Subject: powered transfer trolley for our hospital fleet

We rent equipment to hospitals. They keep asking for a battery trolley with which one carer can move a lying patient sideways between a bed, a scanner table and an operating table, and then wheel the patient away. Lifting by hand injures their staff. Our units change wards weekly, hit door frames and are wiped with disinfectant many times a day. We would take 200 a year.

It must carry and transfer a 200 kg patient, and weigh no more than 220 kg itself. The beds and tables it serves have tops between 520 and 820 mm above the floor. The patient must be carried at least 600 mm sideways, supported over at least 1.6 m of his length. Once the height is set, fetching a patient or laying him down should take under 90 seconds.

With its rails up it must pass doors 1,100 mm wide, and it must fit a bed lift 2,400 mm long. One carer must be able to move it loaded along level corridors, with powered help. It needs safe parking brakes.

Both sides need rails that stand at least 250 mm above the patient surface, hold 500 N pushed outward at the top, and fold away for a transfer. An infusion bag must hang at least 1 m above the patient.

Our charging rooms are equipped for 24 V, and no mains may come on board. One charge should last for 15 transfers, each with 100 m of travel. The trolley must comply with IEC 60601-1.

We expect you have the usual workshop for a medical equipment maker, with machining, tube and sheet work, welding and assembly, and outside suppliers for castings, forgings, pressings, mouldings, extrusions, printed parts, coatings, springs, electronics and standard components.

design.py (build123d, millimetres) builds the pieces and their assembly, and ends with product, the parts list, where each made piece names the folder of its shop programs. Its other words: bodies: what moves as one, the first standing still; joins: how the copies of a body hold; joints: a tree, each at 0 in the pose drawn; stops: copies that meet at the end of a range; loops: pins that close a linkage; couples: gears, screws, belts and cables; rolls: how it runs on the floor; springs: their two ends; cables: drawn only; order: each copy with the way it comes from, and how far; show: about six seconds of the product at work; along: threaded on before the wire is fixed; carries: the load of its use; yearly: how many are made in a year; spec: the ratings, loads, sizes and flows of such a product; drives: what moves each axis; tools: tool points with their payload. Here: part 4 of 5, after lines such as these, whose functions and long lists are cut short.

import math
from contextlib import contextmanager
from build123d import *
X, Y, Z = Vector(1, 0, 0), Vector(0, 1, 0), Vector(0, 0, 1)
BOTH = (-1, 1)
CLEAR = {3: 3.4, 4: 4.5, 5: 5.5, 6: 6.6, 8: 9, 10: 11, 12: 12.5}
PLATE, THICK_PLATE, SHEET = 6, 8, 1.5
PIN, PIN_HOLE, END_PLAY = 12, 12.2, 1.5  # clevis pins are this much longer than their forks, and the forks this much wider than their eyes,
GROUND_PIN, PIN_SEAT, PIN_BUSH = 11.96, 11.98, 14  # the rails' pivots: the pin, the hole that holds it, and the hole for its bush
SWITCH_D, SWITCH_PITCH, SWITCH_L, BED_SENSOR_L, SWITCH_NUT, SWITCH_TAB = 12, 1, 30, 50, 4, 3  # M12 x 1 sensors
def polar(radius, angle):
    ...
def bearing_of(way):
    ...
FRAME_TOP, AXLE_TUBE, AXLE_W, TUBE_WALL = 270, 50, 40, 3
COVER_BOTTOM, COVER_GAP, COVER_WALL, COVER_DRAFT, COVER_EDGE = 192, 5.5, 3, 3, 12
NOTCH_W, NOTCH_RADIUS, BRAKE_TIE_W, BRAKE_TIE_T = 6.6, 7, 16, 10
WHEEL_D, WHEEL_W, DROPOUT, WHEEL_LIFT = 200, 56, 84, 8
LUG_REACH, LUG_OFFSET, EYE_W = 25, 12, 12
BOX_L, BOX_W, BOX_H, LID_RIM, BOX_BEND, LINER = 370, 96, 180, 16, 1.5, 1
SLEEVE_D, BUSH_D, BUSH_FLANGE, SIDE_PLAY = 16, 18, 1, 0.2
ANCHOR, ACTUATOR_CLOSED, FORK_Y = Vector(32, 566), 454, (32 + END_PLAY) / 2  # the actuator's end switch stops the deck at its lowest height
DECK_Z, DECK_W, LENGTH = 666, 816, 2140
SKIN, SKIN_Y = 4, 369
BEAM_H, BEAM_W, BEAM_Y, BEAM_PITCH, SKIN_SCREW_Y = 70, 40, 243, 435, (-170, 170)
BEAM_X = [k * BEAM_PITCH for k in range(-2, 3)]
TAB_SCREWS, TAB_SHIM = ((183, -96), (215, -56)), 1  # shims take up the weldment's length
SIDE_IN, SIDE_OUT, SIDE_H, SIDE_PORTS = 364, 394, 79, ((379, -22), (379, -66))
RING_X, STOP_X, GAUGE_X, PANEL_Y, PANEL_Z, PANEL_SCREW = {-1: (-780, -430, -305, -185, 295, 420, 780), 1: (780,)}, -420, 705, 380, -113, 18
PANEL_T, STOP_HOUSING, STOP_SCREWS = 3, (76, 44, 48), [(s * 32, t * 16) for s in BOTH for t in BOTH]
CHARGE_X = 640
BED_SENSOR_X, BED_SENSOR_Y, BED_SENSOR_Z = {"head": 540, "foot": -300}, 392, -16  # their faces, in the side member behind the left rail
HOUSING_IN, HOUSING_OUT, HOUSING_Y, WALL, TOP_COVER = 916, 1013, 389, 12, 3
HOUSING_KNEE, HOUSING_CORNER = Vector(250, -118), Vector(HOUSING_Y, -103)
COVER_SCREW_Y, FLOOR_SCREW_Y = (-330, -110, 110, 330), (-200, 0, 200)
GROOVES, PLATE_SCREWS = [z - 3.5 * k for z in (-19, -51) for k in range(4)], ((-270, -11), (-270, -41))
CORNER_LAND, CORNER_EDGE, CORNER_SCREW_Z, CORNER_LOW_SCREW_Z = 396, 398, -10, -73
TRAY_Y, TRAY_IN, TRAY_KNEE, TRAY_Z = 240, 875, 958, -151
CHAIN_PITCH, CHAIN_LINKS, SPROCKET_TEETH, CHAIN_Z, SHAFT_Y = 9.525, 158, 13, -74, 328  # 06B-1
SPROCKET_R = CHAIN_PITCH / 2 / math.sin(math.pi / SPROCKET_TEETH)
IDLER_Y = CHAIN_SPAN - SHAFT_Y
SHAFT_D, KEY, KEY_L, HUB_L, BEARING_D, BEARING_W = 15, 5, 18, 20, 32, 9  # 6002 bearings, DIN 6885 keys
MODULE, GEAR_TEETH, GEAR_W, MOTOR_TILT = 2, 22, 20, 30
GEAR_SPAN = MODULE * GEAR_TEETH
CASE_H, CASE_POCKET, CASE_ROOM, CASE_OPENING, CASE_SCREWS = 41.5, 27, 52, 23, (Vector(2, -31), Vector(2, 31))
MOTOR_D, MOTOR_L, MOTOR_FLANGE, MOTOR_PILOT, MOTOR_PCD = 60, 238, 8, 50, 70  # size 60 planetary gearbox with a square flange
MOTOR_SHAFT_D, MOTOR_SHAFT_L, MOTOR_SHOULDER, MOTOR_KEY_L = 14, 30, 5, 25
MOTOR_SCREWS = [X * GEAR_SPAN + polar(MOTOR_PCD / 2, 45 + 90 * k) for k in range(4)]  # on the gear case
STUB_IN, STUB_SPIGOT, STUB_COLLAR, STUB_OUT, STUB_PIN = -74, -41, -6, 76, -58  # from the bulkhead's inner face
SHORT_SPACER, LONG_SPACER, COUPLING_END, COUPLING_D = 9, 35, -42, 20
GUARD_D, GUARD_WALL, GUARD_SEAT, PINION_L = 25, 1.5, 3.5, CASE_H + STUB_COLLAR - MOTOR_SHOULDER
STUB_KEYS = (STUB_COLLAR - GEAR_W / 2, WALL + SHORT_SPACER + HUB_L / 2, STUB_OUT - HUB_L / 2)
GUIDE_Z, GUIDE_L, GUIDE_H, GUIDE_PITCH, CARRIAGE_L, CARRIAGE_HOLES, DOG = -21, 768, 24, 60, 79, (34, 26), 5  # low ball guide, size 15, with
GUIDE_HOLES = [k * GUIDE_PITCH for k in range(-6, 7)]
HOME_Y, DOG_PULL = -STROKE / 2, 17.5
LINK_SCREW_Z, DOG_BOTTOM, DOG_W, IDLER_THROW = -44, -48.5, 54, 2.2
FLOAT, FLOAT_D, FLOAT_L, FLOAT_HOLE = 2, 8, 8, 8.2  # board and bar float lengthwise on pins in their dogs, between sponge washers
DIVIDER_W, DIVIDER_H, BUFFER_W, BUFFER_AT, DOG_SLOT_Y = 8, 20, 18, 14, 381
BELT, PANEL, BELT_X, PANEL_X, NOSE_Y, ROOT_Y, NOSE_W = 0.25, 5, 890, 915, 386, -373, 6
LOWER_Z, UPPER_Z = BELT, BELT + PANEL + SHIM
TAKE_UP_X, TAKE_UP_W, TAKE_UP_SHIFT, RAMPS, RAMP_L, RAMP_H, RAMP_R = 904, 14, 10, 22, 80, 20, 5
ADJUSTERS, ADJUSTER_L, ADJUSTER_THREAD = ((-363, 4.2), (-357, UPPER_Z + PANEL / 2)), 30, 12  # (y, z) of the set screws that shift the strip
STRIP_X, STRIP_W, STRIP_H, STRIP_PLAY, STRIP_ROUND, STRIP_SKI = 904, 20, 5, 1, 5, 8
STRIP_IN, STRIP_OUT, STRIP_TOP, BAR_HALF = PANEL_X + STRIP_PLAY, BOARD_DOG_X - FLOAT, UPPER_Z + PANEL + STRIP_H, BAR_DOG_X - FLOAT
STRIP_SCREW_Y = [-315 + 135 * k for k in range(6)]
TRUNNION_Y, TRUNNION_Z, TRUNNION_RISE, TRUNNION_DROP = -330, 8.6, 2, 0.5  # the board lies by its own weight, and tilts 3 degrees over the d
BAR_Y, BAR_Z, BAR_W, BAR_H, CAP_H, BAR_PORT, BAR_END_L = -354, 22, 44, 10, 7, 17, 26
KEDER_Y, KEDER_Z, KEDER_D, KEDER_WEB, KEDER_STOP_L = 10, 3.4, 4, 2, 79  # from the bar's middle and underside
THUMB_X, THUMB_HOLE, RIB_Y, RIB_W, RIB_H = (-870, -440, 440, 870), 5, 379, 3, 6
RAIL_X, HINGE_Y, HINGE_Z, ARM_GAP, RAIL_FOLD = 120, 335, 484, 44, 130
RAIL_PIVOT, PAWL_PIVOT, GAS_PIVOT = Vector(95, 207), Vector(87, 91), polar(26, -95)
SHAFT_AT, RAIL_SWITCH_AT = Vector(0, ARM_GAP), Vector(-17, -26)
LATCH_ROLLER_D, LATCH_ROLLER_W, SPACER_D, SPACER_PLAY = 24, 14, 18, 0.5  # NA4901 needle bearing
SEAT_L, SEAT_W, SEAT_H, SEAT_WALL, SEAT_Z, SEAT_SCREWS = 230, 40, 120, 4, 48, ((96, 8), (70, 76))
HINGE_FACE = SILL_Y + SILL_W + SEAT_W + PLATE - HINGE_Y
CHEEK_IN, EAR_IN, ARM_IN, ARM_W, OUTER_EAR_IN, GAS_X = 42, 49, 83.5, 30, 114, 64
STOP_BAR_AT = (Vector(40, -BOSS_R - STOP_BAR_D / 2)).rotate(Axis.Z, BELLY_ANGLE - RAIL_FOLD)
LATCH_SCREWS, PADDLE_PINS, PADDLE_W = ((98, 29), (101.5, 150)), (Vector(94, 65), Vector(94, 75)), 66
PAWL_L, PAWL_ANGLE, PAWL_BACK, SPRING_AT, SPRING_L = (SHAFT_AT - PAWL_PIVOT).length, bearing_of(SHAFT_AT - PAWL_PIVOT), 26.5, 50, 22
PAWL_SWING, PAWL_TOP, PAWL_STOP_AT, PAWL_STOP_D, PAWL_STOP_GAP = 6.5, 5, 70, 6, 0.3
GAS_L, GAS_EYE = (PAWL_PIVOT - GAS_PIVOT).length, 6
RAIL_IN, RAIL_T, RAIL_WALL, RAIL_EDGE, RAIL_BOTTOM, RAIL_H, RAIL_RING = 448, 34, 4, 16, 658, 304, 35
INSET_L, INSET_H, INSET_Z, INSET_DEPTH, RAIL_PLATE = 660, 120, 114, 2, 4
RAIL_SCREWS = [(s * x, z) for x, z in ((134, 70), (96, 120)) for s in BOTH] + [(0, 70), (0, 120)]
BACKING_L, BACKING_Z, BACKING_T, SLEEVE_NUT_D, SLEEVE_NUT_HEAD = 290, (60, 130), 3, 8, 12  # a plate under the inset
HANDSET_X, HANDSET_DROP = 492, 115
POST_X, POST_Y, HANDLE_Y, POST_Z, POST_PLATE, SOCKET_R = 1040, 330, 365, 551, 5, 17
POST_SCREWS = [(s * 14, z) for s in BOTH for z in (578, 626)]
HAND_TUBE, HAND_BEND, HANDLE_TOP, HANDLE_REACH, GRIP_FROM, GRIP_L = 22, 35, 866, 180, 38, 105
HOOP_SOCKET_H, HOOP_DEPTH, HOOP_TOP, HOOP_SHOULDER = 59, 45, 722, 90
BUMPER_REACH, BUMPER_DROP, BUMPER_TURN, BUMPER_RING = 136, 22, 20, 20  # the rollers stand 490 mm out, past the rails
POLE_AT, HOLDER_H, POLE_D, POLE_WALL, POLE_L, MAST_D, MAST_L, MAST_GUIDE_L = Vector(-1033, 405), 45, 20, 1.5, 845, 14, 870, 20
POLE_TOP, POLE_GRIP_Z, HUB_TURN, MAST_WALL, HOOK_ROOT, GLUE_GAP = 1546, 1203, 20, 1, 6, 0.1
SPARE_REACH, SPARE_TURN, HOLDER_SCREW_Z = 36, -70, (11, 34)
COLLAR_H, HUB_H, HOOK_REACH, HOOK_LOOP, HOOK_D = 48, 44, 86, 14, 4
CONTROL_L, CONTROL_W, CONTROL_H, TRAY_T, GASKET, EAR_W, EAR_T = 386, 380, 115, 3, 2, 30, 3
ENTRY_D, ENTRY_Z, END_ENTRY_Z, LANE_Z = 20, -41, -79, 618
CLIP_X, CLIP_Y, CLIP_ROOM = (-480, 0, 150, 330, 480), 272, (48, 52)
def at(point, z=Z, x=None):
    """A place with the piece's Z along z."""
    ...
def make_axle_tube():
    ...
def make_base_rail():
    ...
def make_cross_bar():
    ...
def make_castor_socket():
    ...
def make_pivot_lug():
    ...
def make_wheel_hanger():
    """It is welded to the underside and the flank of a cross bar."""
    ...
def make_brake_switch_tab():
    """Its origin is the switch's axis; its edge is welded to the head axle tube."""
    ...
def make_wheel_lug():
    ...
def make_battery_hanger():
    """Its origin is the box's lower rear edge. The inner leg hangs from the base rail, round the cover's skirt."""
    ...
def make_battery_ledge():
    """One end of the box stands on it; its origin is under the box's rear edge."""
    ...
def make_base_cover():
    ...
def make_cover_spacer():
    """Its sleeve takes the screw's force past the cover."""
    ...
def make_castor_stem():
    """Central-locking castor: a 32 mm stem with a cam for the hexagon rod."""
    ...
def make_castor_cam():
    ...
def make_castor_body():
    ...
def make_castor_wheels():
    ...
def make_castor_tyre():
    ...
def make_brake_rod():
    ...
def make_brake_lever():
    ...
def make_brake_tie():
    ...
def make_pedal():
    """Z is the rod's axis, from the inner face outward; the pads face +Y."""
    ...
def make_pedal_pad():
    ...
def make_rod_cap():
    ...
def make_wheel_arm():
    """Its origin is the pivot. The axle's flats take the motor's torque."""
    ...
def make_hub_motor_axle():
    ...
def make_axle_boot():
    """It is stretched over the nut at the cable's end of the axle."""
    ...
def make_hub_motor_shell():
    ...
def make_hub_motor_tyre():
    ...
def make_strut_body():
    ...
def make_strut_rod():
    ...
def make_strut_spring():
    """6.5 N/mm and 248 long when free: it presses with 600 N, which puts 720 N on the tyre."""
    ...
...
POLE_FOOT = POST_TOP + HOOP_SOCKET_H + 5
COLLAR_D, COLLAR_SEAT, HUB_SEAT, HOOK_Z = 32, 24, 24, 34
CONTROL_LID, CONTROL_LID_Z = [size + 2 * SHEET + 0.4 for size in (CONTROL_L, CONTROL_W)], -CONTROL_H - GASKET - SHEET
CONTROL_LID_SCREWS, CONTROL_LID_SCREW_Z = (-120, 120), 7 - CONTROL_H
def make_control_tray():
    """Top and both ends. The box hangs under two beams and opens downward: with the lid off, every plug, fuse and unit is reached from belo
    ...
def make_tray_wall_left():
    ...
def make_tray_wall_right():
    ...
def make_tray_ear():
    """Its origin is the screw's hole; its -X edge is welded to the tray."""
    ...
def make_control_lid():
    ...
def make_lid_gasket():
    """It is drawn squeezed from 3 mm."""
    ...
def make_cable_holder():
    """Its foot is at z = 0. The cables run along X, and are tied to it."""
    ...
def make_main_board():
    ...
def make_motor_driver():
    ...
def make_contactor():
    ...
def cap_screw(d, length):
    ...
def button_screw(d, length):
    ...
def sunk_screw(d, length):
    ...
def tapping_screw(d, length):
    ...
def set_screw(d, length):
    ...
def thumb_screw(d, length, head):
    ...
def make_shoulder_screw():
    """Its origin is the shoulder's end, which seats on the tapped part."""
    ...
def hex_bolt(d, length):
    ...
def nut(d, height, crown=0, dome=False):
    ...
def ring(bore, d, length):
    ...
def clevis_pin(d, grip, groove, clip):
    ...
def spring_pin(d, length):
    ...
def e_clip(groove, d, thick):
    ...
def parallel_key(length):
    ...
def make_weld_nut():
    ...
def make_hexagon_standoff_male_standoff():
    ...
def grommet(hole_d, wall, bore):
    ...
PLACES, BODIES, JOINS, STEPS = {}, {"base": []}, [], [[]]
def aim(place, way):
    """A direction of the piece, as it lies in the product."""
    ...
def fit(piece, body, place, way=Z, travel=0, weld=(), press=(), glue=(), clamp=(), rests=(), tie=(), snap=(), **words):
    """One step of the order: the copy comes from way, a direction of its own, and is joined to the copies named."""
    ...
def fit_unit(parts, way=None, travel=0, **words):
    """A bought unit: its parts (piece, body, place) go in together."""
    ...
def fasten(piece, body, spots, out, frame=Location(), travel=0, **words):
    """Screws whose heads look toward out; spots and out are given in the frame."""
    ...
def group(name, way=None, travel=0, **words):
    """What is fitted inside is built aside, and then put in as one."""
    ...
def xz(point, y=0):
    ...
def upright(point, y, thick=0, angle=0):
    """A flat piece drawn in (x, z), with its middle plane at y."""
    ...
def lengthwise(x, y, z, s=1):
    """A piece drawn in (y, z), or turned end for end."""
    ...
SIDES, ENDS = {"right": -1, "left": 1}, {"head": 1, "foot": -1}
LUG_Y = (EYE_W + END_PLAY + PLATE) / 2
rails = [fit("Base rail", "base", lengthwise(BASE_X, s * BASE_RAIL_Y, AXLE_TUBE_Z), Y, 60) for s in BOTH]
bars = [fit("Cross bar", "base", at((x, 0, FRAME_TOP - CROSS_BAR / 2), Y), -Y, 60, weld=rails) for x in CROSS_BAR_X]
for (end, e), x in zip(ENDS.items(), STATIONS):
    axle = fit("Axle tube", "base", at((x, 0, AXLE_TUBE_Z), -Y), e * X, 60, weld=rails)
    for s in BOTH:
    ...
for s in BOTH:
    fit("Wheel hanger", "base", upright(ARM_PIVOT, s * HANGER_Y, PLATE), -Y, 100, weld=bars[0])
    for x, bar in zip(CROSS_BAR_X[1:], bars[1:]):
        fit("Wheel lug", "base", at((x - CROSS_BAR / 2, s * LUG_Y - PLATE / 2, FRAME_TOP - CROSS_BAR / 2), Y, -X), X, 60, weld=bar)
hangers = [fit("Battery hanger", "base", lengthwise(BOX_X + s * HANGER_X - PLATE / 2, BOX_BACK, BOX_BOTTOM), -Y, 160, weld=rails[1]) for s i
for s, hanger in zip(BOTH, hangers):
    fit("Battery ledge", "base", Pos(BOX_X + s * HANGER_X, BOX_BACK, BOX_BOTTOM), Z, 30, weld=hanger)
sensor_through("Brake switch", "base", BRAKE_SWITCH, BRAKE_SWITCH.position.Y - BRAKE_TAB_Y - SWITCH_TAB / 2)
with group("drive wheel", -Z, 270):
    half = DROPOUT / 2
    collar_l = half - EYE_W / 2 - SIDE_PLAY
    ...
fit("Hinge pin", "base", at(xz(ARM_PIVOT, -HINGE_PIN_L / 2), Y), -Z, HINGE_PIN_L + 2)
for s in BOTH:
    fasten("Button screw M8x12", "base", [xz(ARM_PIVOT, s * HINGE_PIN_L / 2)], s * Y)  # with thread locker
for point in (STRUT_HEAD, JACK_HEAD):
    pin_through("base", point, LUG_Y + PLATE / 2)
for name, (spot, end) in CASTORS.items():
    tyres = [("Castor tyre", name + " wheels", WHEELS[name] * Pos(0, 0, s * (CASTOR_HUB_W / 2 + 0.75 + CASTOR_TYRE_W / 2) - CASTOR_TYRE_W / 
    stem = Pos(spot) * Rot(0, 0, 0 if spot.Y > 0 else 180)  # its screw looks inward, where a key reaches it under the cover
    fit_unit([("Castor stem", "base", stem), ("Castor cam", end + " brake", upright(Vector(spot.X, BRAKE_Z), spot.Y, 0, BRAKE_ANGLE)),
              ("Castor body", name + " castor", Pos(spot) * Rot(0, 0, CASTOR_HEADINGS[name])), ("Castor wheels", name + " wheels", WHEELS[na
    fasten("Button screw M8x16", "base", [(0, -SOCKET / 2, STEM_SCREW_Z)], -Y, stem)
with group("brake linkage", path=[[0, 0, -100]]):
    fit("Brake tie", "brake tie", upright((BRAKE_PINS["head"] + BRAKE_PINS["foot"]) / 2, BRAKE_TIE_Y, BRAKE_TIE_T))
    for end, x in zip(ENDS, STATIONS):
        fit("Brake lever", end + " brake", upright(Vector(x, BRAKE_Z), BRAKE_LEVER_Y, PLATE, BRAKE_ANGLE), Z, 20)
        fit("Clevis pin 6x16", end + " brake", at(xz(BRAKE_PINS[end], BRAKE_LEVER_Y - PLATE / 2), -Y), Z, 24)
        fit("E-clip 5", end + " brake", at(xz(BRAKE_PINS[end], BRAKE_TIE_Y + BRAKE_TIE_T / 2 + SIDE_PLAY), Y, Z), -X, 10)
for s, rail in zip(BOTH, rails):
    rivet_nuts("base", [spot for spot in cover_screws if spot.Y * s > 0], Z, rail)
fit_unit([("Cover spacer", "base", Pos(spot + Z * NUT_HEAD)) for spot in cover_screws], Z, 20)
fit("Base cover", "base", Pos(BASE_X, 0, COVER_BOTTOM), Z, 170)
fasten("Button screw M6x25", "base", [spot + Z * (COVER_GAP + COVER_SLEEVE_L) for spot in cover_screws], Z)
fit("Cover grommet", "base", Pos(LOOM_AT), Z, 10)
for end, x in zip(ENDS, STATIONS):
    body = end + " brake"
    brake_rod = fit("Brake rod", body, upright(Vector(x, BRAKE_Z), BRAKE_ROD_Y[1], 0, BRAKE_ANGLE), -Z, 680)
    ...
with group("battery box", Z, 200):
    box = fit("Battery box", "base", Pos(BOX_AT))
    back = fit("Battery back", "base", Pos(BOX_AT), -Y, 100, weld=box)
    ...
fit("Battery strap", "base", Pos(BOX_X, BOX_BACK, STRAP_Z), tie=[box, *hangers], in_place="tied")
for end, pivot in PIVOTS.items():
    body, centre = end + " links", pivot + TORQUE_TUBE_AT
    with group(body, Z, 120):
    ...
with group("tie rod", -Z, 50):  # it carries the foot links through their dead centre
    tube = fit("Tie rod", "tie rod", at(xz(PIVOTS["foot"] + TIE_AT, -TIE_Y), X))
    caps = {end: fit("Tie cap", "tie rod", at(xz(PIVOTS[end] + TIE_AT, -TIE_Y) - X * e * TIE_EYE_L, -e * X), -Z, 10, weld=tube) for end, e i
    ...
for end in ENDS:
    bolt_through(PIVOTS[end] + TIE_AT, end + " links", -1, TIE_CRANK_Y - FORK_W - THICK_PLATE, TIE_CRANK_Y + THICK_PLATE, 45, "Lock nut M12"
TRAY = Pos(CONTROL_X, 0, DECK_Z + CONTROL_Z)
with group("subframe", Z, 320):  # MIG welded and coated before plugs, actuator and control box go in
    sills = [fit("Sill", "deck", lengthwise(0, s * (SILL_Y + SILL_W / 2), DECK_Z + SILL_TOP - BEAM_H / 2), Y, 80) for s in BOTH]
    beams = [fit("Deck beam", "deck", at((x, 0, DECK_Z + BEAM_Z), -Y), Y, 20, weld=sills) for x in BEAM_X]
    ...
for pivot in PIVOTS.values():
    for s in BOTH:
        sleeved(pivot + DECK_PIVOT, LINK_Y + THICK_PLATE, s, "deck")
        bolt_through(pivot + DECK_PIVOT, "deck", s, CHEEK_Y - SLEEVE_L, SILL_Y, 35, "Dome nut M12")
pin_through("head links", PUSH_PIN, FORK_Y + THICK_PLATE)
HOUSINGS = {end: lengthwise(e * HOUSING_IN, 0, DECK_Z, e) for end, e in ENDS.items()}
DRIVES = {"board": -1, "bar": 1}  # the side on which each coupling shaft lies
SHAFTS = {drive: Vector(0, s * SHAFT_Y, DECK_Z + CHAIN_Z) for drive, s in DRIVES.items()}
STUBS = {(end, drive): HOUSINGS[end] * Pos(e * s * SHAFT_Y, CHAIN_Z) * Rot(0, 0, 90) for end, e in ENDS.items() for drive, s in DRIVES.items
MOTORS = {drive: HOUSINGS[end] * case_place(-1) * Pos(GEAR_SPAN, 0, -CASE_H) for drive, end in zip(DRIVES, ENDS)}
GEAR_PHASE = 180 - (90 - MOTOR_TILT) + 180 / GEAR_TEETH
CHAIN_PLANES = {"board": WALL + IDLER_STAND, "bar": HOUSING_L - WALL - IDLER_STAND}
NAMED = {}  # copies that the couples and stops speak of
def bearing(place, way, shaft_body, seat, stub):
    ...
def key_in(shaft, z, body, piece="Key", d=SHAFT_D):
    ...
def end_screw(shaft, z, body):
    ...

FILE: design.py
def bulkhead_with_drives(end):
    frame = HOUSINGS[end]
    wall = fit("Bulkhead", "deck", frame)
    for drive, s in DRIVES.items():
        shaft, body, case = STUBS[end, drive], drive + " shaft", frame * case_place(ENDS[end] * s)
        powered = ENDS[end] * s < 0
        stub = fit("Drive stub", body, shaft, -Z, 80)
        bearing(shaft * Pos(0, 0, WALL - BEARING_W), Z, body, wall, stub)
        if powered:
            key_in(shaft, STUB_KEYS[0], body)
            NAMED[drive, "gear"] = fit("Gear", body, shaft * Pos(0, 0, STUB_COLLAR - GEAR_W), -Z, 70)
        else:
            fit("Gear spacer", body, shaft * Pos(0, 0, STUB_COLLAR - GEAR_W), -Z, 70)
        fit("Shim", body, shaft * Pos(0, 0, -CASE_POCKET), -Z, 50)
        with group(f"{end} {drive} case", aim(case, -Z), 80):
            shell = fit("Gear case", "deck", case)
            bearing(shaft * Pos(0, 0, -CASE_POCKET - BEARING_W), Z, body, shell, stub)
            if not powered:
                fit("Case plug", "deck", case * Pos(GEAR_SPAN, 0, -CASE_H), -Z, 15, press=shell)
        fasten("Cap screw M5x50", "deck", [spot - Z * CASE_H for spot in (*CASE_SCREWS, *([] if powered else MOTOR_SCREWS))], -Z, case)


def gearmotor_on(drive):
    """It goes in and comes out with its pinion, through the pilot bore."""
    motor, body, top = MOTORS[drive], drive + " motor", MOTOR_SHOULDER + PINION_L
    output = motor * Rot(0, 0, GEAR_PHASE)
    with group(body, path=[list(aim(motor, -Z * 45)), list(aim(motor, X * 16)), [0, 0, -120]]):
        NAMED[drive, "motor"] = fit_unit([("Gearmotor", "deck", motor), ("Gearmotor shaft", body, output)])
        key_in(output, MOTOR_SHOULDER + MOTOR_SHAFT_L / 2, body, "Motor key", MOTOR_SHAFT_D)
        NAMED[drive, "pinion"] = fit("Pinion", body, output * Pos(0, 0, top) * Rot(180, 0, 0), -Z, 35)
        end_screw(output, top, body)
    fasten("Cap screw M5x60", "deck", [spot - Vector(GEAR_SPAN, 0, MOTOR_FLANGE) for spot in MOTOR_SCREWS], -Z, motor, MOTOR_L + 60)


for end, e in ENDS.items():
    fit_unit([("Tab shim", "deck", lengthwise(e * (HOUSING_IN - TAB_SHIM / 2) - s * TAB_SHIM / 2, 0, DECK_Z, s)) for s in BOTH], e * X, 10)
    with group(end + " bulkhead", e * X, 90):
        bulkhead_with_drives(end)
    fasten("Cap screw M8x20", "deck", [(s * y, z, WALL) for y, z in TAB_SCREWS for s in BOTH], Z, HOUSINGS[end])
    if end == "head":
        for drive, spot in SHAFTS.items():
            fit("Coupling tube", drive + " shaft", at(spot, X, Z), -Z, 40)
            fit("Shaft guard", "deck", at(spot, X, Z), -Z, 2 * HOUSING_IN, glue=f"Gear case-{list(DRIVES).index(drive) + 1}")
        members = {s: fit("Nose side member" if s > 0 else "Side member", "deck", lengthwise(0, 0, DECK_Z, s), X, 50) for s in BOTH}
    fasten("Sunk screw M5x25", "deck", [(s * y, z, WALL) for y, z in SIDE_PORTS for s in BOTH], Z, HOUSINGS[end])
    for drive in DRIVES:
        fit("Spring pin 5x20", drive + " shaft", STUBS[end, drive] * at((-10, 0, STUB_PIN), X), Z, 25, press=f"Coupling tube-{list(DRIVES).index(drive) + 1}")
for drive in DRIVES:
    gearmotor_on(drive)


def guide_with_dog(end, drive):
    """The guide, carriage, idler and dog that one wall of a housing carries."""
    e, s = ENDS[end], DRIVES[drive]
    wall = HOUSINGS[end] * (Pos(0, 0, WALL) if drive == "board" else Pos(0, 0, HOUSING_L - WALL) * Rot(0, 180, 0))
    across = -e * s  # the product's Y in the wall's frame
    carriage = wall * Pos(across * HOME_Y, GUIDE_Z)
    _, NAMED[end, drive, "carriage"] = fit_unit([("Guide rail", "deck", wall * Pos(0, GUIDE_Z)), ("Guide carriage", drive, carriage)], aim(wall, Z), 30)
    fasten("Cap screw M4x14", "deck", [(across * y, GUIDE_Z, 7.2) for y in GUIDE_HOLES[2:]], Z, wall, 22)
    fasten("Cap screw M4x14", "deck", [(across * y, GUIDE_Z, 7.2) for y in GUIDE_HOLES[:2]], Z, wall, 22, aside={NAMED[end, drive, "carriage"]: [0, 150, 0]})
    idler = wall * Pos(-across * s * IDLER_Y, CHAIN_Z, IDLER_STAND) * Rot(0, 0, -90)
    _, NAMED[end, drive, "idler"] = fit_unit([("Idler hub", "deck", idler), ("Idler sprocket", f"{end} {drive} idler", idler)], aim(wall, Z), 20)
    fasten("Hexagon bolt M10x45", "deck", [(IDLER_THROW, 0, IDLER_CAP)], Z, idler)
    link = wall * Pos(across * (HOME_Y - s * DOG_PULL), CHAIN_Z + SPROCKET_R, IDLER_STAND)
    with group(f"{end} {drive} dog", Y, 90):
        NAMED[end, drive, "dog"] = fit(drive.capitalize() + " dog", drive, lengthwise(e * (HOUSING_IN + CHAIN_PLANES[drive]) - DOG / 2, HOME_Y, DECK_Z))
        fit("Chain link", drive, link, Z, 20)
        fasten("Button screw M4x6", drive, [(*spot, DOG / 2 + 1.5) for spot in LINK_SCREWS], Z, link)
    fasten("Button screw M4x10", drive, [(*spot, GUIDE_H + DOG) for spot in CARRIAGE_SCREWS], Z, carriage)  # with thread locker, like the link's and the shafts' end screws


def sprocket_on(end, drive):
    shaft, body, z = STUBS[end, drive], drive + " shaft", WALL
    for piece in ("Short spacer", "Sprocket", "Long spacer") if drive == "board" else ("Short spacer", "Long spacer", "Sprocket"):
        if piece == "Sprocket":  # its teeth lie at the end of its hub that is toward the other chain
            key_in(shaft, z + HUB_L / 2, body)
            place = Pos(0, 0, z + HUB_L - 2.65) * Rot(180, 0, 0) if drive == "board" else Pos(0, 0, z + 2.65)
            NAMED[end, drive, "sprocket"] = fit(piece, body, shaft * place, -Z if drive == "board" else Z, STUB_OUT - z + 2)
        else:
            fit(piece, body, shaft * Pos(0, 0, z), Z, STUB_OUT - z + 2)
        z += {"Short spacer": SHORT_SPACER, "Sprocket": HUB_L, "Long spacer": LONG_SPACER}[piece]
    end_screw(shaft, z, body)


for end, e in ENDS.items():
    middle, facing = Vector(e * HOUSING_X, 0, DECK_Z), Rot(0, 0, 90 - 90 * e)
    sprocket_on(end, "board")
    guide_with_dog(end, "board")
    sprocket_on(end, "bar")
    with group(end + " plate", e * X, 80):
        fit("End plate", "deck", HOUSINGS[end] * Pos(0, 0, HOUSING_L - WALL))
        fasten("Button screw M3x5", "deck", [(*spot, HOUSING_L) for spot in PLATE_SCREWS], Z, HOUSINGS[end])
        guide_with_dog(end, "bar")
    for drive, s in DRIVES.items():
        NAMED[end, drive, "chain"] = fit("Chain", "deck", lengthwise(e * (HOUSING_IN + CHAIN_PLANES[drive]), s * SHAFT_Y, DECK_Z + CHAIN_Z, -s), in_place="threaded")
    for s in BOTH:
        corner, hand = lengthwise(*middle, s), e * s
        with group(f"{end} corner {s + 2}", s * Y, 30):
            corner_piece = fit("Corner block right" if hand > 0 else "Corner block left", "deck", corner)
            for drive, t in DRIVES.items():
                NAMED[end, drive, s] = fit("Buffer", "deck", corner * at((HOUSING_Y, GUIDE_Z, hand * t * BUFFER_AT), -X, Z), Z, 10, glue=corner_piece)
        fasten("Cap screw M4x16", "deck", [(CORNER_LAND, CORNER_SCREW_Z, t * WALL_X) for t in BOTH] + [(CORNER_LAND, CORNER_LOW_SCREW_Z, hand * WALL_X)], X, corner)
    fit("Divider", "deck", Pos(middle), Z, 40)
    for s in BOTH:
        fasten("Cap screw M4x16", "deck", [(0, s * CORNER_LAND, CORNER_SCREW_Z)], s * Y, Pos(middle))
    fit("Top cover", "deck", Pos(middle - Z * TOP_COVER) * facing, Z, 50)
    fasten("Sunk screw M3x8", "deck", [(t * WALL_X, y, 0) for t in BOTH for y in COVER_SCREW_Y], Z, Pos(middle))
    fit("Housing floor", "deck", lengthwise(*middle), -Y, 30)
    fasten("Button screw M4x10", "deck", [(-e * WALL_X, y, HOUSING_KNEE.Y - SHEET) for y in FLOOR_SCREW_Y], -Z, Pos(middle))
    fit("End tray", "deck", Pos(e * TRAY_IN, 0, DECK_Z + TRAY_Z) * facing, -Z, 35)
    fasten("Button screw M4x10", "deck", [(e * WALL_X, y, HOUSING_KNEE.Y - 2 * SHEET) for y in FLOOR_SCREW_Y], -Z, Pos(middle))

STOP_AT, GAUGE_AT, CHARGE_AT = (Vector(x, PANEL_Y, DECK_Z + PANEL_Z) for x in (STOP_X, GAUGE_X, CHARGE_X))
for piece, spot in (("Stop bracket", STOP_AT), ("Switch bracket", GAUGE_AT), ("Switch bracket", CHARGE_AT)):
    fit(piece, "deck", Pos(spot), -Z, 20)
    fasten("Button screw M4x8", "deck", [(spot.X + s * PANEL_SCREW, SIDE_IN + 5, DECK_Z - SIDE_H - PANEL_T) for s in BOTH], -Z)
fit("Stop button", "deck", at(STOP_AT, Y), Z, 20)
fit("Stop contacts", "deck", at(STOP_AT, Y), path=[[0, -15, 0], [0, 0, -80]])
fit("Stop housing", "deck", at(STOP_AT, Y), path=[[0, -45, 0], [0, 0, -80]])
fasten("Button screw M3x10", "deck", STOP_SCREWS, Z, at(STOP_AT, Y))
for piece, spot in (("Battery gauge", GAUGE_AT), ("Charging socket", CHARGE_AT)):
    fit(piece, "deck", at(spot, Y), Z, 30)
    fit("Gauge nut", "deck", at(spot, Y), -Z, 26)
fit_unit([("Bag ring", "deck", at((x, s * (SIDE_IN + 5), DECK_Z - SIDE_H), -Z)) for s in BOTH for x in RING_X[s]], -Z, 10)
BED_SENSORS = {end: at((x, BED_SENSOR_Y, DECK_Z + BED_SENSOR_Z), Y) for end, x in BED_SENSOR_X.items()}
for face in BED_SENSORS.values():
    fit("Bed sensor", "deck", face, -Z, BED_SENSOR_Y - SIDE_IN + 2)
    fit("Switch nut", "deck", face * Pos(0, 0, SIDE_IN - SWITCH_NUT - BED_SENSOR_Y), -Z, SWITCH_L)
with group("support sheet", Z, 80):
    sheet = fit("Support sheet", "deck", Pos(0, 0, DECK_Z - SKIN))
    for x in CLIP_X:
        for s in BOTH:
            fit("Cable holder", "deck", at((x, s * CLIP_Y, DECK_Z - SKIN), -Z), Z, 10, glue=sheet)
fasten("Sunk screw M3x8", "deck", [(x, y, DECK_Z) for x in BEAM_X for y in SKIN_SCREW_Y], Z)

KEDER_AT = Vector(0, BAR_Y + KEDER_Y, DECK_Z + BAR_Z)


def on_strip(e, x, y=TRUNNION_Y, z=TRUNNION_Z):
    """A place in an end strip, looking outward."""
    return at((e * x, y, DECK_Z + z), e * X)


def bar_ports(e, more=0):
    """Where the sleeves stand on one end of the belt bar."""
    return [Vector(e * (BAR_HALF + more), y, DECK_Z + z) for y, z in BAR_PORTS]


# The rib is sewn to the lower belt and the keder welded to the upper one; both go in and come out with their belts
with group("board", Z, 60):
    for layer, z in (("Lower", LOWER_Z), ("Upper", UPPER_Z)):
        with group(layer.lower() + " panel", Z, 30 if layer == "Upper" else 0):
            sheet = fit(layer + " panel", "board", Pos(0, 0, DECK_Z + z))
            fit("Nose strip", "board", lengthwise(0, PANEL_END, DECK_Z + z), X, 20, glue=sheet)
            wedge = fit("Take-up strip", "board", Pos(0, 0, DECK_Z + z), Z, 10)
            fit("Nose strip", "board", lengthwise(0, TAKE_UP_Y, DECK_Z + z, -1), X, 20, glue=wedge)
            fit(layer + " belt", "board", lengthwise(0, 0, DECK_Z + z), Z, PANEL_X + BELT_X + 10)
            if layer == "Upper":
                fit("Keder", "bar", lengthwise(*KEDER_AT), Y, 10)
            else:
                fit("Belt rib", "deck", lengthwise(0, RIB_Y, DECK_Z), -Y, 10, rests=members[1])
                fit_unit([("Panel shim", "board", Pos(e * STRIP_X, 0, DECK_Z + z + PANEL)) for e in BOTH], Z, 10)
    for end, e in ENDS.items():
        strip = fit("End strip " + end, "board", at((e * STRIP_IN, 0, DECK_Z), -e * Y, e * X), Y, 20)
        fasten("Sunk screw M4x16", "board", [(e * STRIP_X, y, DECK_Z + LOWER_Z) for y in STRIP_SCREW_Y], -Z)
        fit("Sponge washer", "board", on_strip(e, STRIP_OUT), Z, 5, glue=strip)
    for e in BOTH:  # the head's screws tighten the belts to 100 N, and the foot's lock them
        fit_unit([(f"Set screw M4x{ADJUSTER_L}", "board", on_strip(e, TAKE_UP_X + ADJUSTER_L, *spot)) for spot in ADJUSTERS], e * X, 55)
    bar = fit("Belt bar", "bar", lengthwise(0, BAR_Y, DECK_Z + BAR_Z), Z, 2 * BAR_HALF + 10)
    for e in BOTH:
        fit("Keder stop", "bar", at(KEDER_AT + Vector(e * (BELT_X + 0.5), 0, KEDER_Z), e * X), Z, KEDER_STOP_L + 2)
        for spot in bar_ports(e):
            fit("Sponge washer", "bar", at(spot, e * X), Z, 5, glue=bar)
for e in BOTH:
    fit("Shoulder screw", "board", on_strip(e, TRUNNION_SEAT), Z, 50)  # with thread locker
    fit_unit([("Float sleeve", "bar", at(spot, e * X)) for spot in bar_ports(e)], e * X, 40)
    fit("Bar end", "bar", lengthwise(e * (BAR_HALF + FLOAT_L), BAR_Y, DECK_Z + BAR_Z, e), Z, 10)
    fasten("Cap screw M5x25", "bar", bar_ports(e, FLOAT_L + 4), e * X, travel=50)
fit("Clamp cap", "bar", lengthwise(0, BAR_Y, DECK_Z + BAR_Z + BAR_H), Y, 20)
fasten("Thumb screw M4x16", "bar", [(x, BAR_Y, DECK_Z + BAR_Z + BAR_H + CAP_H) for x in THUMB_X], Z)

# Side rails. Each hinge's frame has X outward, Y up and Z along its pins
HINGES = {side: lengthwise(RAIL_X, s * HINGE_Y, HINGE_Z, s) for side, s in SIDES.items()}
RAIL_FACE, RAIL_FOOT = RAIL_IN - HINGE_Y, RAIL_BOTTOM - HINGE_Z
RAIL_SWITCH = HINGES["left"] * at(RAIL_SWITCH_AT + Z * EAR_IN, -Z)


def hinge_pin(frame, point, body):
    pin = fit("Hinge pin", body, frame * Pos(point - Z * HINGE_PIN_L / 2), Z, 180)
    for t in BOTH:
        fasten("Button screw M8x12", body, [point + Z * t * HINGE_PIN_L / 2], t * Z, frame)  # with thread locker
    return pin


def side_rail_on(side):
    frame, arm, rail, arms, pawl = HINGES[side], side + " middle arm", side + " rail", side + " outer arms", side + " pawl"
    flat = lambda z, point=(0, 0): frame * Pos(*tuple(point)[:2], z - PLATE / 2)
    facing = lambda x, y=0: frame * at((x, y, 0), X, -Z)
    bush = lambda point, t, face, body, holder: fit("Hinge bush", body, frame * at(point + Z * t * face, t * Z), Z, PLATE + 2, press=holder)
    with group(side + " hinge", path=[list(aim(frame, X * 20)), [0, 0, -120]]):
        plate = fit("Hinge plate", "deck", facing(HINGE_FACE - PLATE))
        ears = [fit("Switch ear" if (side, t) == ("left", 1) else "Inner ear", "deck", flat(t * (EAR_IN + PLATE / 2)), X, 20, weld=plate) for t in BOTH]
        outer_ears = [fit("Outer ear", "deck", flat(t * (OUTER_EAR_IN + PLATE / 2)), X, 20, weld=plate) for t in BOTH]
        NAMED[side, "stop bar"] = fit("Stop bar", "deck", frame * Pos(STOP_BAR_AT), Z, 115, weld=ears)
        for face, pair in ((EAR_IN, ears), (OUTER_EAR_IN, outer_ears)):
            for t, ear in zip(BOTH, pair):
                bush(SHAFT_AT, t, face, "deck", ear)
        if side == "left":
            fit("Rail switch", "deck", RAIL_SWITCH, -Z, PLATE + 2)
            fit("Switch nut", "deck", RAIL_SWITCH * Pos(0, 0, -PLATE - SWITCH_NUT), -Z, SWITCH_L)
    fasten("Button screw M8x20", "deck", [(x, z, PLATE) for x, z in HINGE_SCREWS], Z, facing(HINGE_FACE - PLATE))
    with group(arm, aim(frame, X), 60):
        NAMED[side, "cheek"] = fit("Middle arm", arm, flat(CHEEK_IN + PLATE / 2))
        fit("Spacer pin", arm, frame * Pos(PAWL_PIVOT - Z * CHEEK_IN), -Z, 10)
        fasten("Button screw M6x20", arm, [PAWL_PIVOT + Z * (CHEEK_IN + PLATE)], Z, frame)
        fit("Pawl collar", arm, frame * Pos(PAWL_PIVOT + Z * CHEEK_IN) * Rot(180, 0, 0), Z, 2 * CHEEK_IN + 2)
        with group(pawl, aim(frame, -Z), 70):
            NAMED[side, "pawl"] = fit("Pawl", pawl, flat(0))
            paddle = fit("White paddle" if side == "right" else "Red paddle", pawl, frame, X, 40)
            for pin in PADDLE_PINS:
                fit("Spring pin 4x14", pawl, frame * Pos(pin - Z * 7), Z, 45, press=[NAMED[side, "pawl"], paddle])
        fit("Pawl collar", arm, frame * Pos(PAWL_PIVOT - Z * CHEEK_IN), -Z, 30)
        fit("Latch cover", arm, frame, X, 100)
        fit("Pawl spring", arm, frame * PAWL_PLACE * at((SPRING_AT, PAWL_BACK, 0), Y), path=[list(aim(frame, -Z * 60))])
        cheeks = [fit("Middle arm", arm, flat(-CHEEK_IN - PLATE / 2), -Z, 10), NAMED[side, "cheek"]]
        for t, cheek in zip(BOTH, cheeks):
            fasten("Tapping screw 3.9x16", arm, [(*spot, t * (CHEEK_IN + PLATE)) for spot in LATCH_SCREWS], t * Z, frame)
            for point in (Vector(), RAIL_PIVOT):
                bush(point, t, CHEEK_IN, arm, cheek)
        fit("Spring pin 6x95", arm, frame * Pos(PAWL_STOP - Z * 95 / 2) * Rot(0, 0, 180), Z, 100, press=cheeks)
    NAMED[side, "lower pin"] = hinge_pin(frame, Vector(), "deck")
    with group(rail, aim(frame, Y), 80):
        with group(rail + " plate"):
            plate = fit("Rail plate", rail, facing(RAIL_FACE - RAIL_PLATE, RAIL_FOOT))
            lugs = {(t, z): fit("Rail lug", rail, flat(t * (z + PLATE / 2), RAIL_PIVOT), -X, 20, weld=plate) for z in (EAR_IN, OUTER_EAR_IN) for t in BOTH}
            for (t, z), lug in lugs.items():
                bush(SHAFT_AT + RAIL_PIVOT, t, z, rail, lug)
        body = facing(RAIL_FACE + RAIL_T / 2, RAIL_FOOT)
        floor = body * Pos(0, 0, RAIL_T / 2 - INSET_DEPTH)
        moulding = NAMED[side, "moulding"] = fit("Side rail", rail, body, Z, 20)
        fit("Backing plate", rail, floor * Pos(0, 0, -BACKING_T), Z, 10)
        fasten("Sleeve nut", rail, RAIL_SCREWS, Z, floor, SLEEVE_NUT_L + 4)
        fasten("Button screw M6x20", rail, [(*spot, -RAIL_T / 2 - RAIL_PLATE) for spot in RAIL_SCREWS], -Z, body)  # with thread locker
        fit("Rail inset", rail, floor, Z, 10, weld=moulding)  # ultrasonic
    hinge_pin(frame, RAIL_PIVOT, rail)
    way = (GAS_PIVOT - PAWL_PIVOT).normalized()
    spring = frame * at(PAWL_PIVOT - Z * GAS_X, way, Z.cross(way))
    eyes = ((GAS_PIVOT, EAR_IN, "Short eye post", "deck", 20), (PAWL_PIVOT, CHEEK_IN, "Long eye post", arm, 35))
    for point, face, post, body, _ in eyes:
        fit(post, body, frame * at(point - Z * (face + PLATE), -Z), Z, 5)
    fit_unit([("Gas spring body", side + " gas body", spring), ("Gas spring rod", side + " gas rod", spring)], aim(frame, -Z), 8)
    for point, _, _, body, length in eyes:
        eye_face = frame * at(point - Z * (GAS_X + GAS_EYE / 2 + 0.15), -Z)
        fit("Washer M6", body, eye_face, Z, 5)
        fasten(f"Button screw M6x{length}", body, [(0, 0, 1.6)], Z, eye_face)
    over_ear = lambda z: [list(aim(frame, move)) for move in (Vector(-8, 38), Z * (85 - z), Vector(40, -40), -Y * 200)]
    roller, spacer_z = frame * Pos(SHAFT_AT - Z * LATCH_ROLLER_W / 2), (LATCH_ROLLER_W / 2 + EAR_IN) / 2
    spacer = lambda t: fit("Roller spacer", arms, frame * at(SHAFT_AT + Z * t * LATCH_ROLLER_W / 2, t * Z), path=over_ear(t * spacer_z))
    spacer(-1)
    _, NAMED[side, "roller"] = fit_unit([("Latch roller race", arms, roller), ("Latch roller", side + " latch roller", roller * Pos(0, 0, 0.5))], path=over_ear(0))
    NAMED[side, "spacer"] = spacer(1)
    outer = [fit("Outer arm", arms, frame * Pos(SHAFT_AT + Z * (t * ARM_X - ARM_W / 2)), -Y, 280) for t in BOTH]
    for point, turn in ((SHAFT_AT, 90), (SHAFT_AT + RAIL_PIVOT, 0)):
        shaft = frame * Pos(point - Z * HINGE_SHAFT_L / 2) * Rot(0, 0, turn)
        pinned = fit("Hinge shaft", arms, shaft, Z, HINGE_SHAFT_L + 2)
        for t, holder in zip(BOTH, outer):
            fit("Spring pin 4x20", arms, shaft * at((-10, 0, HINGE_SHAFT_L / 2 + t * ARM_X), X), Z if turn else -Z, 24, press=[holder, pinned])


for side in SIDES:
    side_rail_on(side)

HANDSET = at((HANDSET_X, RAIL_IN + RAIL_T / 2, RAIL_BOTTOM + RAIL_H - RAIL_RING / 2), Y, -X)
fit_unit([("Handset", "left rail", HANDSET), ("Handset keys", "left rail", HANDSET * Pos(0, 0, RAIL_T / 2 + 26))], Z, 200)
JOINS.append(["Handset-1", NAMED["left", "moulding"], "clamp"])

PODS = {s: at((POST_X, s * (HANDLE_Y - GRIP_FROM - GRIP_L), HANDLE_TOP), -s * Y, xz(polar(1, POD_LEAN))) for s in BOTH}
for end, e in ENDS.items():
    facing = Rot(0, 0, 90 - 90 * e)
    for side, s in SIDES.items():
        bracket = Pos(e * POST_X, s * POST_Y, POST_Z) * facing
        with group(f"{end} post {s + 2}", e * X, 30):
            foot = fit("Post bracket", "deck", bracket)
            arm = Pos(e * POST_X, s * POST_Y, POST_Z - BUMPER_DROP - POST_PLATE) * Rot(0, 0, s * (90 + e * BUMPER_TURN))
            post = fit("Bumper post", "deck", bracket * Pos(0, 0, -BUMPER_DROP), -Z, 10, weld=foot)
            fit("Bumper arm", "deck", arm, -Z, 10, weld=post)
            if end == "head":
                handle = fit("Handle", "deck", Pos(POST_X, s * HANDLE_Y, POST_TOP) * Rot(0, 0, 90 - 90 * s), Z, 20, weld=foot)  # TIG
                fit("Handle web", "deck", upright(Vector(POST_X, POST_Z), s * HANDLE_Y, POST_PLATE), s * -Z, 30, weld=[foot, handle])
                fit("Lead grommet", "deck", at((POST_X, s * HANDLE_Y, POST_Z), -Z), Z, 10)
                fit("Hand grip", "deck", at((POST_X, s * (HANDLE_Y - GRIP_FROM), HANDLE_TOP), -s * Y), Z, HANDLE_REACH - GRIP_FROM + 2, press=handle)
                pod = fit("Throttle pod" if s > 0 else "Mode pod", "deck", PODS[s], Z, POD_W)
                fasten("Set screw M6x6", "deck", [POD_SCREW * (HAND_TUBE / 2 + 6) + Z * POD_W / 2], POD_SCREW, PODS[s], 20)
                if s < 0:
                    fit("Mode rocker", "deck", PODS[s], -Y, 25, press=pod)  # it is held by spring clips
            fit("Bag ring", "deck", arm * at((BUMPER_RING, 0, 0), -Z, Y), Z, 10)
            fit_unit([("Bumper axle", "deck", arm * Pos(BUMPER_REACH, 0)), ("Bumper roller", f"{end} {side} bumper", arm * Pos(BUMPER_REACH, 0))], -Z, 20)
            fit("Dome nut M8", "deck", arm * Pos(BUMPER_REACH, 0, POST_PLATE), Z, 12)
        fasten("Button screw M6x16", "deck", [(HOUSING_OUT + POST_PLATE - POST_X, y, z - POST_Z) for y, z in POST_SCREWS], X, bracket)
        fit("Hoop socket", "deck", bracket * Pos(0, 0, POST_PLATE), X, 40)
        fasten("Button screw M8x45", "deck", [(0, 0, 0)], -Z, arm)
    with group(end + " hoop", Z, 60):
        fit("End hoop", "deck", Pos(e * POST_X, 0, HOOP_FOOT) * facing)
        on_leg = Pos(e * POST_X, POST_Y, POST_TOP + HOOP_SOCKET_H) * Rot(0, 0, SPARE_TURN if e > 0 else bearing_of(HOLDER_REACH))
        fit("Spare holder" if e > 0 else "Pole holder", "deck", on_leg, -Z, HOOP_DEPTH + HOLDER_H + 2)
        fasten("Set screw M5x6", "deck", [(0, HAND_TUBE / 2 + 6, z) for z in HOLDER_SCREW_Z], Y, on_leg)
    fasten("Set screw M5x6", "deck", [(e * (POST_X + HAND_TUBE / 2 + 6), s * POST_Y, POST_TOP + SOCKET_SCREW_Z) for s in BOTH], e * X)

COLLAR_Z, HUB_Z = POLE_FOOT + POLE_L - COLLAR_SEAT, POLE_TOP - HUB_H
MAST_FOOT = HUB_Z + HUB_SEAT - MAST_L
with group("drip pole", Z, 60):
    pole = Pos(POLE_AT) * Rot(0, 0, HUB_TURN)
    tube = fit("Pole tube", "deck", pole * Pos(0, 0, POLE_FOOT))
    fit("Pole grip", "deck", pole * Pos(0, 0, POLE_GRIP_Z), Z, POLE_FOOT + POLE_L - POLE_GRIP_Z + 2, press=tube)
    with group("mast", Z, MAST_L):
        mast = fit("Pole mast", "mast", pole * Pos(0, 0, MAST_FOOT))
        fit("Mast guide", "mast", pole * Pos(0, 0, MAST_FOOT), -Z, MAST_GUIDE_L + 2, glue=mast)
        fit("Pole collar", "deck", pole * Pos(0, 0, COLLAR_Z) * Rot(0, 0, 90), Z, 100, glue=tube)
        hub = fit("Pole hub", "mast", pole * Pos(0, 0, HUB_Z), Z, 30, glue=mast)
        for k in range(4):
            fit("Pole hook", "mast", pole * Rot(0, 0, 90 * k) * Pos(HOOK_ROOT, 0, HUB_Z + HOOK_Z), X, 20, glue=hub)
    fasten("Thumb screw M4x12", "deck", [(0, MAST_D / 2 + 12, COLLAR_Z + COLLAR_H - 12)], Y, pole)
fasten("Set screw M5x6", "deck", [(HOLDER_REACH.length + POLE_D / 2 + 6, 0, HOLDER_H / 2)], X, on_leg)

# Last, when every lead is plugged in, the control box is shut from below
with group("control lid", -Z, 60):
    cover = fit("Control lid", "deck", TRAY * at((0, 0, CONTROL_LID_Z), -Z))
    fit("Lid gasket", "deck", TRAY * at((0, 0, -CONTROL_H), -Z), -Z, LID_RIM + 4, glue=cover)
for e in BOTH:
    fit_unit([("Button screw M4x8", "deck", TRAY * at((e * CONTROL_LID[0] / 2, y, CONTROL_LID_SCREW_Z), e * X)) for y in CONTROL_LID_SCREWS],
             path=[[e * 12, 0, 0], [0, 0, -70], [-e * 100, 0, 0], [0, -700, 0]])


def copies(piece, shape):
    return [place * shape for place in PLACES[piece]]


if __name__ == "__main__":
    assembly = Compound(children=[
        *copies("Base rail", make_base_rail()),  # Base rail
        *copies("Cross bar", make_cross_bar()),  # Cross bar
        *copies("Axle tube", make_axle_tube()),  # Axle tube
        *copies("Castor socket", make_castor_socket()),  # Castor socket
        *copies("Pivot lug", make_pivot_lug()),  # Pivot lug
        *copies("Brake switch tab", make_brake_switch_tab()),  # Brake switch tab
        *copies("Wheel hanger", make_wheel_hanger()),  # Wheel hanger
        *copies("Wheel lug", make_wheel_lug()),  # Wheel lug
        *copies("Battery hanger", make_battery_hanger()),  # Battery hanger
        *copies("Battery ledge", make_battery_ledge()),  # Battery ledge
        *copies("Brake switch", sensor(SWITCH_L)),  # Brake switch
        *copies("Switch nut", make_switch_nut()),  # Switch nut
        *copies("Wheel arm", make_wheel_arm()),  # Wheel arm
        *copies("Spacer pin", make_spacer_pin()),  # Spacer pin
        *copies("Button screw M6x20", button_screw(6, 20)),  # Button screw M6x20
        *copies("Eye collar", ring(PIN_HOLE, 18, DROPOUT / 2 - EYE_W / 2 - SIDE_PLAY)),  # Eye collar
        *copies("Strut body", make_strut_body()),  # Strut body
        *copies("Strut rod", make_strut_rod()),  # Strut rod
        *copies("Strut spring", make_strut_spring()),  # Strut spring
        *copies("Wheel jack housing", make_wheel_jack_housing()),  # Wheel jack housing
        *copies("Wheel jack rod", make_wheel_jack_rod()),  # Wheel jack rod
        *copies("Hub motor axle", make_hub_motor_axle()),  # Hub motor axle
        *copies("Hub motor shell", make_hub_motor_shell()),  # Hub motor shell
        *copies("Hub motor tyre", make_hub_motor_tyre()),  # Hub motor tyre
        *copies("Lock nut M12", nut(12, 10.8, 14.4)),  # Lock nut M12
        *copies("Axle boot", make_axle_boot()),  # Axle boot
        *copies("Hinge pin", make_hinge_pin()),  # Hinge pin
        *copies("Button screw M8x12", button_screw(8, 12)),  # Button screw M8x12
        *copies("Clevis pin 12x27", clevis_pin(PIN, 2 * LUG_Y + PLATE + END_PLAY, 9, 1.1)),  # Clevis pin 12x27
        *copies("E-clip 9", e_clip(9, 18.5, 1.1)),  # E-clip 9
        *copies("Castor stem", make_castor_stem()),  # Castor stem
        *copies("Castor cam", make_castor_cam()),  # Castor cam
        *copies("Castor body", make_castor_body()),  # Castor body
        *copies("Castor wheels", make_castor_wheels()),  # Castor wheels
        *copies("Castor tyre", make_castor_tyre()),  # Castor tyre
        *copies("Button screw M8x16", button_screw(8, 16)),  # Button screw M8x16
        *copies("Brake tie", make_brake_tie()),  # Brake tie
        *copies("Brake lever", make_brake_lever()),  # Brake lever
        *copies("Clevis pin 6x16", clevis_pin(6, PLATE + BRAKE_TIE_T + 2 * SIDE_PLAY, 5, 0.7)),  # Clevis pin 6x16
        *copies("E-clip 5", e_clip(5, 11, 0.7)),  # E-clip 5
        *copies("Rivet nut", make_rivet_nut()),  # Rivet nut
        *copies("Cover spacer", make_cover_spacer()),  # Cover spacer
        *copies("Base cover", make_base_cover()),  # Base cover
        *copies("Button screw M6x25", button_screw(6, 25)),  # Button screw M6x25
        *copies("Cover grommet", grommet(20, COVER_WALL, 14)),  # Cover grommet
        *copies("Brake rod", make_brake_rod()),  # Brake rod
        *copies("Pedal", make_pedal()),  # Pedal
        *copies("Button screw M5x12", button_screw(5, 12)),  # Button screw M5x12
        *copies("Brake pad", make_pedal_pad()),  # Brake pad
        *copies("Release pad", make_pedal_pad()),  # Release pad
        *copies("Rod cap", make_rod_cap()),  # Rod cap
        *copies("Battery box", make_battery_box()),  # Battery box
        *copies("Battery back", make_battery_back()),  # Battery back
        *copies("Battery pad", make_battery_pad()),  # Battery pad
        *copies("Battery", make_battery()),  # Battery
        *copies("Terminal boot", make_terminal_boot()),  # Terminal boot
        *copies("Battery fuse", make_battery_fuse()),  # Battery fuse
        *copies("Battery plug", make_battery_plug()),  # Battery plug
        *copies("Battery lid", make_battery_lid()),  # Battery lid
        *copies("Lid liner", make_lid_liner()),  # Lid liner
        *copies("Case handle", make_case_handle()),  # Case handle
        *copies("Button screw M4x8", button_screw(4, 8)),  # Button screw M4x8
        *copies("Tapping screw 3.9x6.5", tapping_screw(3.9, 6.5)),  # Tapping screw 3.9x6.5
        *copies("Battery strap", make_battery_strap()),  # Battery strap
        *copies("Torque tube", make_torque_tube()),  # Torque tube
        *copies("Lift crank", make_lift_crank()),  # Lift crank
        *copies("Tie crank", make_tie_crank()),  # Tie crank
        *copies("Lift link", make_lift_link()),  # Lift link
        *copies("Pivot bush", make_pivot_bush()),  # Pivot bush
        *copies("Pivot sleeve", make_pivot_sleeve()),  # Pivot sleeve
        *copies("Washer M12", ring(13, 24, 2.5)),  # Washer M12
        *copies("Hexagon bolt M12x45", hex_bolt(12, 45)),  # Hexagon bolt M12x45
        *copies("Tie rod", make_tie_rod()),  # Tie rod
        *copies("Tie cap", make_tie_cap()),  # Tie cap
        *copies("Tie eye", make_tie_eye()),  # Tie eye
        *copies("Thrust washer", ring(SLEEVE_D + 0.2, 28, 1)),  # Thrust washer
        *copies("Sill", make_sill()),  # Sill
        *copies("Deck beam", make_deck_beam()),  # Deck beam
        *copies("Cheek plate", make_cheek_plate()),  # Cheek plate
        *copies("Sill tab", make_sill_tab()),  # Sill tab
        *copies("Anchor lug", make_anchor_lug()),  # Anchor lug
        *copies("Hinge seat", make_hinge_seat()),  # Hinge seat
        *copies("Weld nut", make_weld_nut()),  # Weld nut
        *copies("Seat plug", tube_plug(SEAT_W, SEAT_H, SEAT_WALL)),  # Seat plug
        *copies("Beam plug", tube_plug(BEAM_W, BEAM_H, TUBE_WALL)),  # Beam plug
        *copies("Lift actuator housing", make_lift_actuator_housing()),  # Lift actuator housing
        *copies("Lift actuator motor", make_lift_actuator_motor()),  # Lift actuator motor
        *copies("Lift actuator rod", make_lift_actuator_rod()),  # Lift actuator rod
        *copies("Load pin", make_load_pin()),  # Load pin
        *copies("Clevis pin 12x51", clevis_pin(PIN, 2 * (FORK_Y + THICK_PLATE) + END_PLAY, 9, 1.1)),  # Clevis pin 12x51
        *copies("Control tray", make_control_tray()),  # Control tray
        *copies("Tray wall right", make_tray_wall_right()),  # Tray wall right
        *copies("Tray wall left", make_tray_wall_left()),  # Tray wall left
        *copies("Tray ear", make_tray_ear()),  # Tray ear
        *copies("Standoff", make_hexagon_standoff_male_standoff()),  # Standoff
        *copies("Button screw M3x5", button_screw(3, 5)),  # Button screw M3x5
        *copies("Main board", make_main_board()),  # Main board
        *copies("Motor driver", make_motor_driver()),  # Motor driver
        *copies("Contactor", make_contactor()),  # Contactor
        *copies("Tray grommet", grommet(ENTRY_D, SHEET, 15)),  # Tray grommet
        *copies("End grommet", grommet(ENTRY_D, TRAY_T, 15)),  # End grommet
        *copies("Cable holder", make_cable_holder()),  # Cable holder
        *copies("Control lid", make_control_lid()),  # Control lid
        *copies("Lid gasket", make_lid_gasket()),  # Lid gasket
        *copies("Bed sensor", sensor(BED_SENSOR_L)),  # Bed sensor
        *copies("Hexagon bolt M12x35", hex_bolt(12, 35)),  # Hexagon bolt M12x35
        *copies("Dome nut M12", nut(12, 9.6, 24, dome=True)),  # Dome nut M12
        *copies("Tab shim", make_tab_shim()),  # Tab shim
        *copies("Bulkhead", make_bulkhead()),  # Bulkhead
        *copies("Drive stub", make_drive_stub()),  # Drive stub
        *copies("Bearing inner ring", ring(SHAFT_D, 20.4, BEARING_W)),  # Bearing inner ring
        *copies("Bearing outer ring", ring(20.9, BEARING_D, BEARING_W)),  # Bearing outer ring
        *copies("Key", parallel_key(KEY_L)),  # Key
        *copies("Gear", make_gear()),  # Gear
        *copies("Shim", ring(15.1, 20, 1)),  # Shim
        *copies("Gear case", make_gear_case()),  # Gear case
        *copies("Cap screw M5x50", cap_screw(5, 50)),  # Cap screw M5x50
        *copies("Gear spacer", ring(15.1, 20, GEAR_W)),  # Gear spacer
        *copies("Case plug", make_case_plug()),  # Case plug
        *copies("Cap screw M8x20", cap_screw(8, 20)),  # Cap screw M8x20
        *copies("Coupling tube", make_coupling_tube()),  # Coupling tube
        *copies("Shaft guard", make_shaft_guard()),  # Shaft guard
        *copies("Side member", make_side_member()),  # Side member
        *copies("Nose side member", make_nose_side_member()),  # Nose side member
        *copies("Sunk screw M5x25", sunk_screw(5, 25)),  # Sunk screw M5x25
        *copies("Spring pin 5x20", spring_pin(5, 20)),  # Spring pin 5x20
        *copies("Gearmotor", make_gearmotor()),  # Gearmotor
        *copies("Gearmotor shaft", make_gearmotor_shaft()),  # Gearmotor shaft
        *copies("Motor key", parallel_key(MOTOR_KEY_L)),  # Motor key
        *copies("Pinion", make_pinion()),  # Pinion
        *copies("End washer", ring(5.3, 20, 1.2)),  # End washer
        *copies("Cap screw M5x60", cap_screw(5, 60)),  # Cap screw M5x60
        *copies("Short spacer", ring(15.1, 20, SHORT_SPACER)),  # Short spacer
        *copies("Sprocket", make_sprocket()),  # Sprocket
        *copies("Long spacer", ring(15.1, 20, LONG_SPACER)),  # Long spacer
        *copies("Guide rail", make_guide_rail()),  # Guide rail
        *copies("Guide carriage", make_guide_carriage()),  # Guide carriage
        *copies("Cap screw M4x14", cap_screw(4, 14)),  # Cap screw M4x14
        *copies("Idler hub", make_idler_hub()),  # Idler hub
        *copies("Idler sprocket", make_idler_sprocket()),  # Idler sprocket
        *copies("Hexagon bolt M10x45", hex_bolt(10, 45)),  # Hexagon bolt M10x45
        *copies("Board dog", make_board_dog()),  # Board dog
        *copies("Chain link", make_chain_link()),  # Chain link
        *copies("Button screw M4x6", button_screw(4, 6)),  # Button screw M4x6
        *copies("Button screw M4x10", button_screw(4, 10)),  # Button screw M4x10
        *copies("End plate", make_end_plate()),  # End plate
        *copies("Bar dog", make_bar_dog()),  # Bar dog
        *copies("Chain", make_chain()),  # Chain
        *copies("Corner block left", make_corner_block_left()),  # Corner block left
        *copies("Buffer", make_buffer()),  # Buffer
        *copies("Cap screw M4x16", cap_screw(4, 16)),  # Cap screw M4x16
        *copies("Corner block right", make_corner_block_right()),  # Corner block right
        *copies("Divider", make_divider()),  # Divider
        *copies("Top cover", make_top_cover()),  # Top cover
        *copies("Sunk screw M3x8", sunk_screw(3, 8)),  # Sunk screw M3x8
        *copies("Housing floor", make_housing_floor()),  # Housing floor
        *copies("End tray", make_end_tray()),  # End tray
        *copies("Stop bracket", make_stop_bracket()),  # Stop bracket
        *copies("Switch bracket", make_switch_bracket()),  # Switch bracket

        *copies("Stop button", make_stop_button()),  # Stop button
        *copies("Stop contacts", make_stop_contacts()),  # Stop contacts
        *copies("Stop housing", make_stop_housing()),  # Stop housing
        *copies("Button screw M3x10", button_screw(3, 10)),  # Button screw M3x10
        *copies("Battery gauge", make_battery_gauge()),  # Battery gauge
        *copies("Gauge nut", make_gauge_nut()),  # Gauge nut
        *copies("Charging socket", make_charging_socket()),  # Charging socket
        *copies("Bag ring", make_bag_ring()),  # Bag ring
        *copies("Support sheet", make_support_sheet()),  # Support sheet
        *copies("Belt rib", make_belt_rib()),  # Belt rib
        *copies("Lower panel", make_lower_panel()),  # Lower panel
        *copies("Nose strip", make_nose_strip()),  # Nose strip
        *copies("Take-up strip", make_take_up_strip()),  # Take-up strip
        *copies("Lower belt", make_belt()),  # Lower belt
        *copies("Panel shim", make_panel_shim()),  # Panel shim
        *copies("Upper panel", make_upper_panel()),  # Upper panel
        *copies("Upper belt", make_belt()),  # Upper belt
        *copies("End strip head", make_end_strip_head()),  # End strip head
        *copies("End strip foot", make_end_strip_foot()),  # End strip foot
        *copies("Sunk screw M4x16", sunk_screw(4, 16)),  # Sunk screw M4x16
        *copies("Set screw M4x30", set_screw(4, ADJUSTER_L)),  # Set screw M4x30
        *copies("Sponge washer", ring(FLOAT_D, 12, FLOAT)),  # Sponge washer
        *copies("Float sleeve", ring(5.3, FLOAT_D, FLOAT_L)),  # Float sleeve
        *copies("Shoulder screw", make_shoulder_screw()),  # Shoulder screw
        *copies("Belt bar", make_belt_bar()),  # Belt bar
        *copies("Keder", make_keder()),  # Keder
        *copies("Keder stop", make_keder_stop()),  # Keder stop
        *copies("Bar end", make_bar_end()),  # Bar end
        *copies("Cap screw M5x25", cap_screw(5, 25)),  # Cap screw M5x25
        *copies("Clamp cap", make_clamp_cap()),  # Clamp cap
        *copies("Thumb screw M4x16", thumb_screw(4, 16, 10)),  # Thumb screw M4x16
        *copies("Hinge plate", make_hinge_plate()),  # Hinge plate
        *copies("Inner ear", make_inner_ear()),  # Inner ear
        *copies("Switch ear", make_switch_ear()),  # Switch ear
        *copies("Outer ear", make_outer_ear()),  # Outer ear
        *copies("Stop bar", make_stop_bar()),  # Stop bar
        *copies("Hinge bush", ring(PIN, PIN_BUSH + 0.04, PLATE)),  # Hinge bush
        *copies("Rail switch", sensor(SWITCH_L)),  # Rail switch
        *copies("Button screw M8x20", button_screw(8, 20)),  # Button screw M8x20
        *copies("Middle arm", make_middle_arm()),  # Middle arm
        *copies("Pawl collar", ring(PIN_HOLE, SPACER_D, CHEEK_IN - PLATE / 2 - SIDE_PLAY)),  # Pawl collar
        *copies("Pawl", make_pawl()),  # Pawl
        *copies("White paddle", make_paddle()),  # White paddle
        *copies("Spring pin 4x14", spring_pin(4, 14)),  # Spring pin 4x14
        *copies("Latch cover", make_latch_cover()),  # Latch cover
        *copies("Pawl spring", make_pawl_spring()),  # Pawl spring
        *copies("Tapping screw 3.9x16", tapping_screw(3.9, 16)),  # Tapping screw 3.9x16
        *copies("Spring pin 6x95", spring_pin(PAWL_STOP_D, 95)),  # Spring pin 6x95
        *copies("Rail plate", make_rail_plate()),  # Rail plate
        *copies("Rail lug", make_rail_lug()),  # Rail lug
        *copies("Side rail", make_side_rail()),  # Side rail
        *copies("Backing plate", make_backing_plate()),  # Backing plate
        *copies("Sleeve nut", make_sleeve_nut()),  # Sleeve nut
        *copies("Rail inset", make_rail_inset()),  # Rail inset
        *copies("Short eye post", make_short_eye_post()),  # Short eye post
        *copies("Long eye post", make_long_eye_post()),  # Long eye post
        *copies("Gas spring body", make_gas_spring_body()),  # Gas spring body
        *copies("Gas spring rod", make_gas_spring_rod()),  # Gas spring rod
        *copies("Washer M6", ring(6.4, 12, 1.6)),  # Washer M6
        *copies("Button screw M6x35", button_screw(6, 35)),  # Button screw M6x35
        *copies("Latch roller race", ring(PIN, 16, LATCH_ROLLER_W)),  # Latch roller race
        *copies("Latch roller", ring(16.05, LATCH_ROLLER_D, LATCH_ROLLER_W - 1)),  # Latch roller
        *copies("Roller spacer", ring(PIN_HOLE, SPACER_D, EAR_IN - LATCH_ROLLER_W / 2 - SPACER_PLAY)),  # Roller spacer
        *copies("Outer arm", make_outer_arm()),  # Outer arm
        *copies("Hinge shaft", make_hinge_shaft()),  # Hinge shaft
        *copies("Spring pin 4x20", spring_pin(4, 20)),  # Spring pin 4x20
        *copies("Red paddle", make_paddle()),  # Red paddle
        *copies("Handset", make_handset()),  # Handset
        *copies("Handset keys", make_handset_keys()),  # Handset keys
        *copies("Post bracket", make_post_bracket()),  # Post bracket
        *copies("Handle", make_handle()),  # Handle
        *copies("Handle web", make_handle_web()),  # Handle web
        *copies("Lead grommet", grommet(CLEAR[8], POST_PLATE, 5)),  # Lead grommet
        *copies("Hand grip", make_hand_grip()),  # Hand grip
        *copies("Mode pod", make_mode_pod()),  # Mode pod
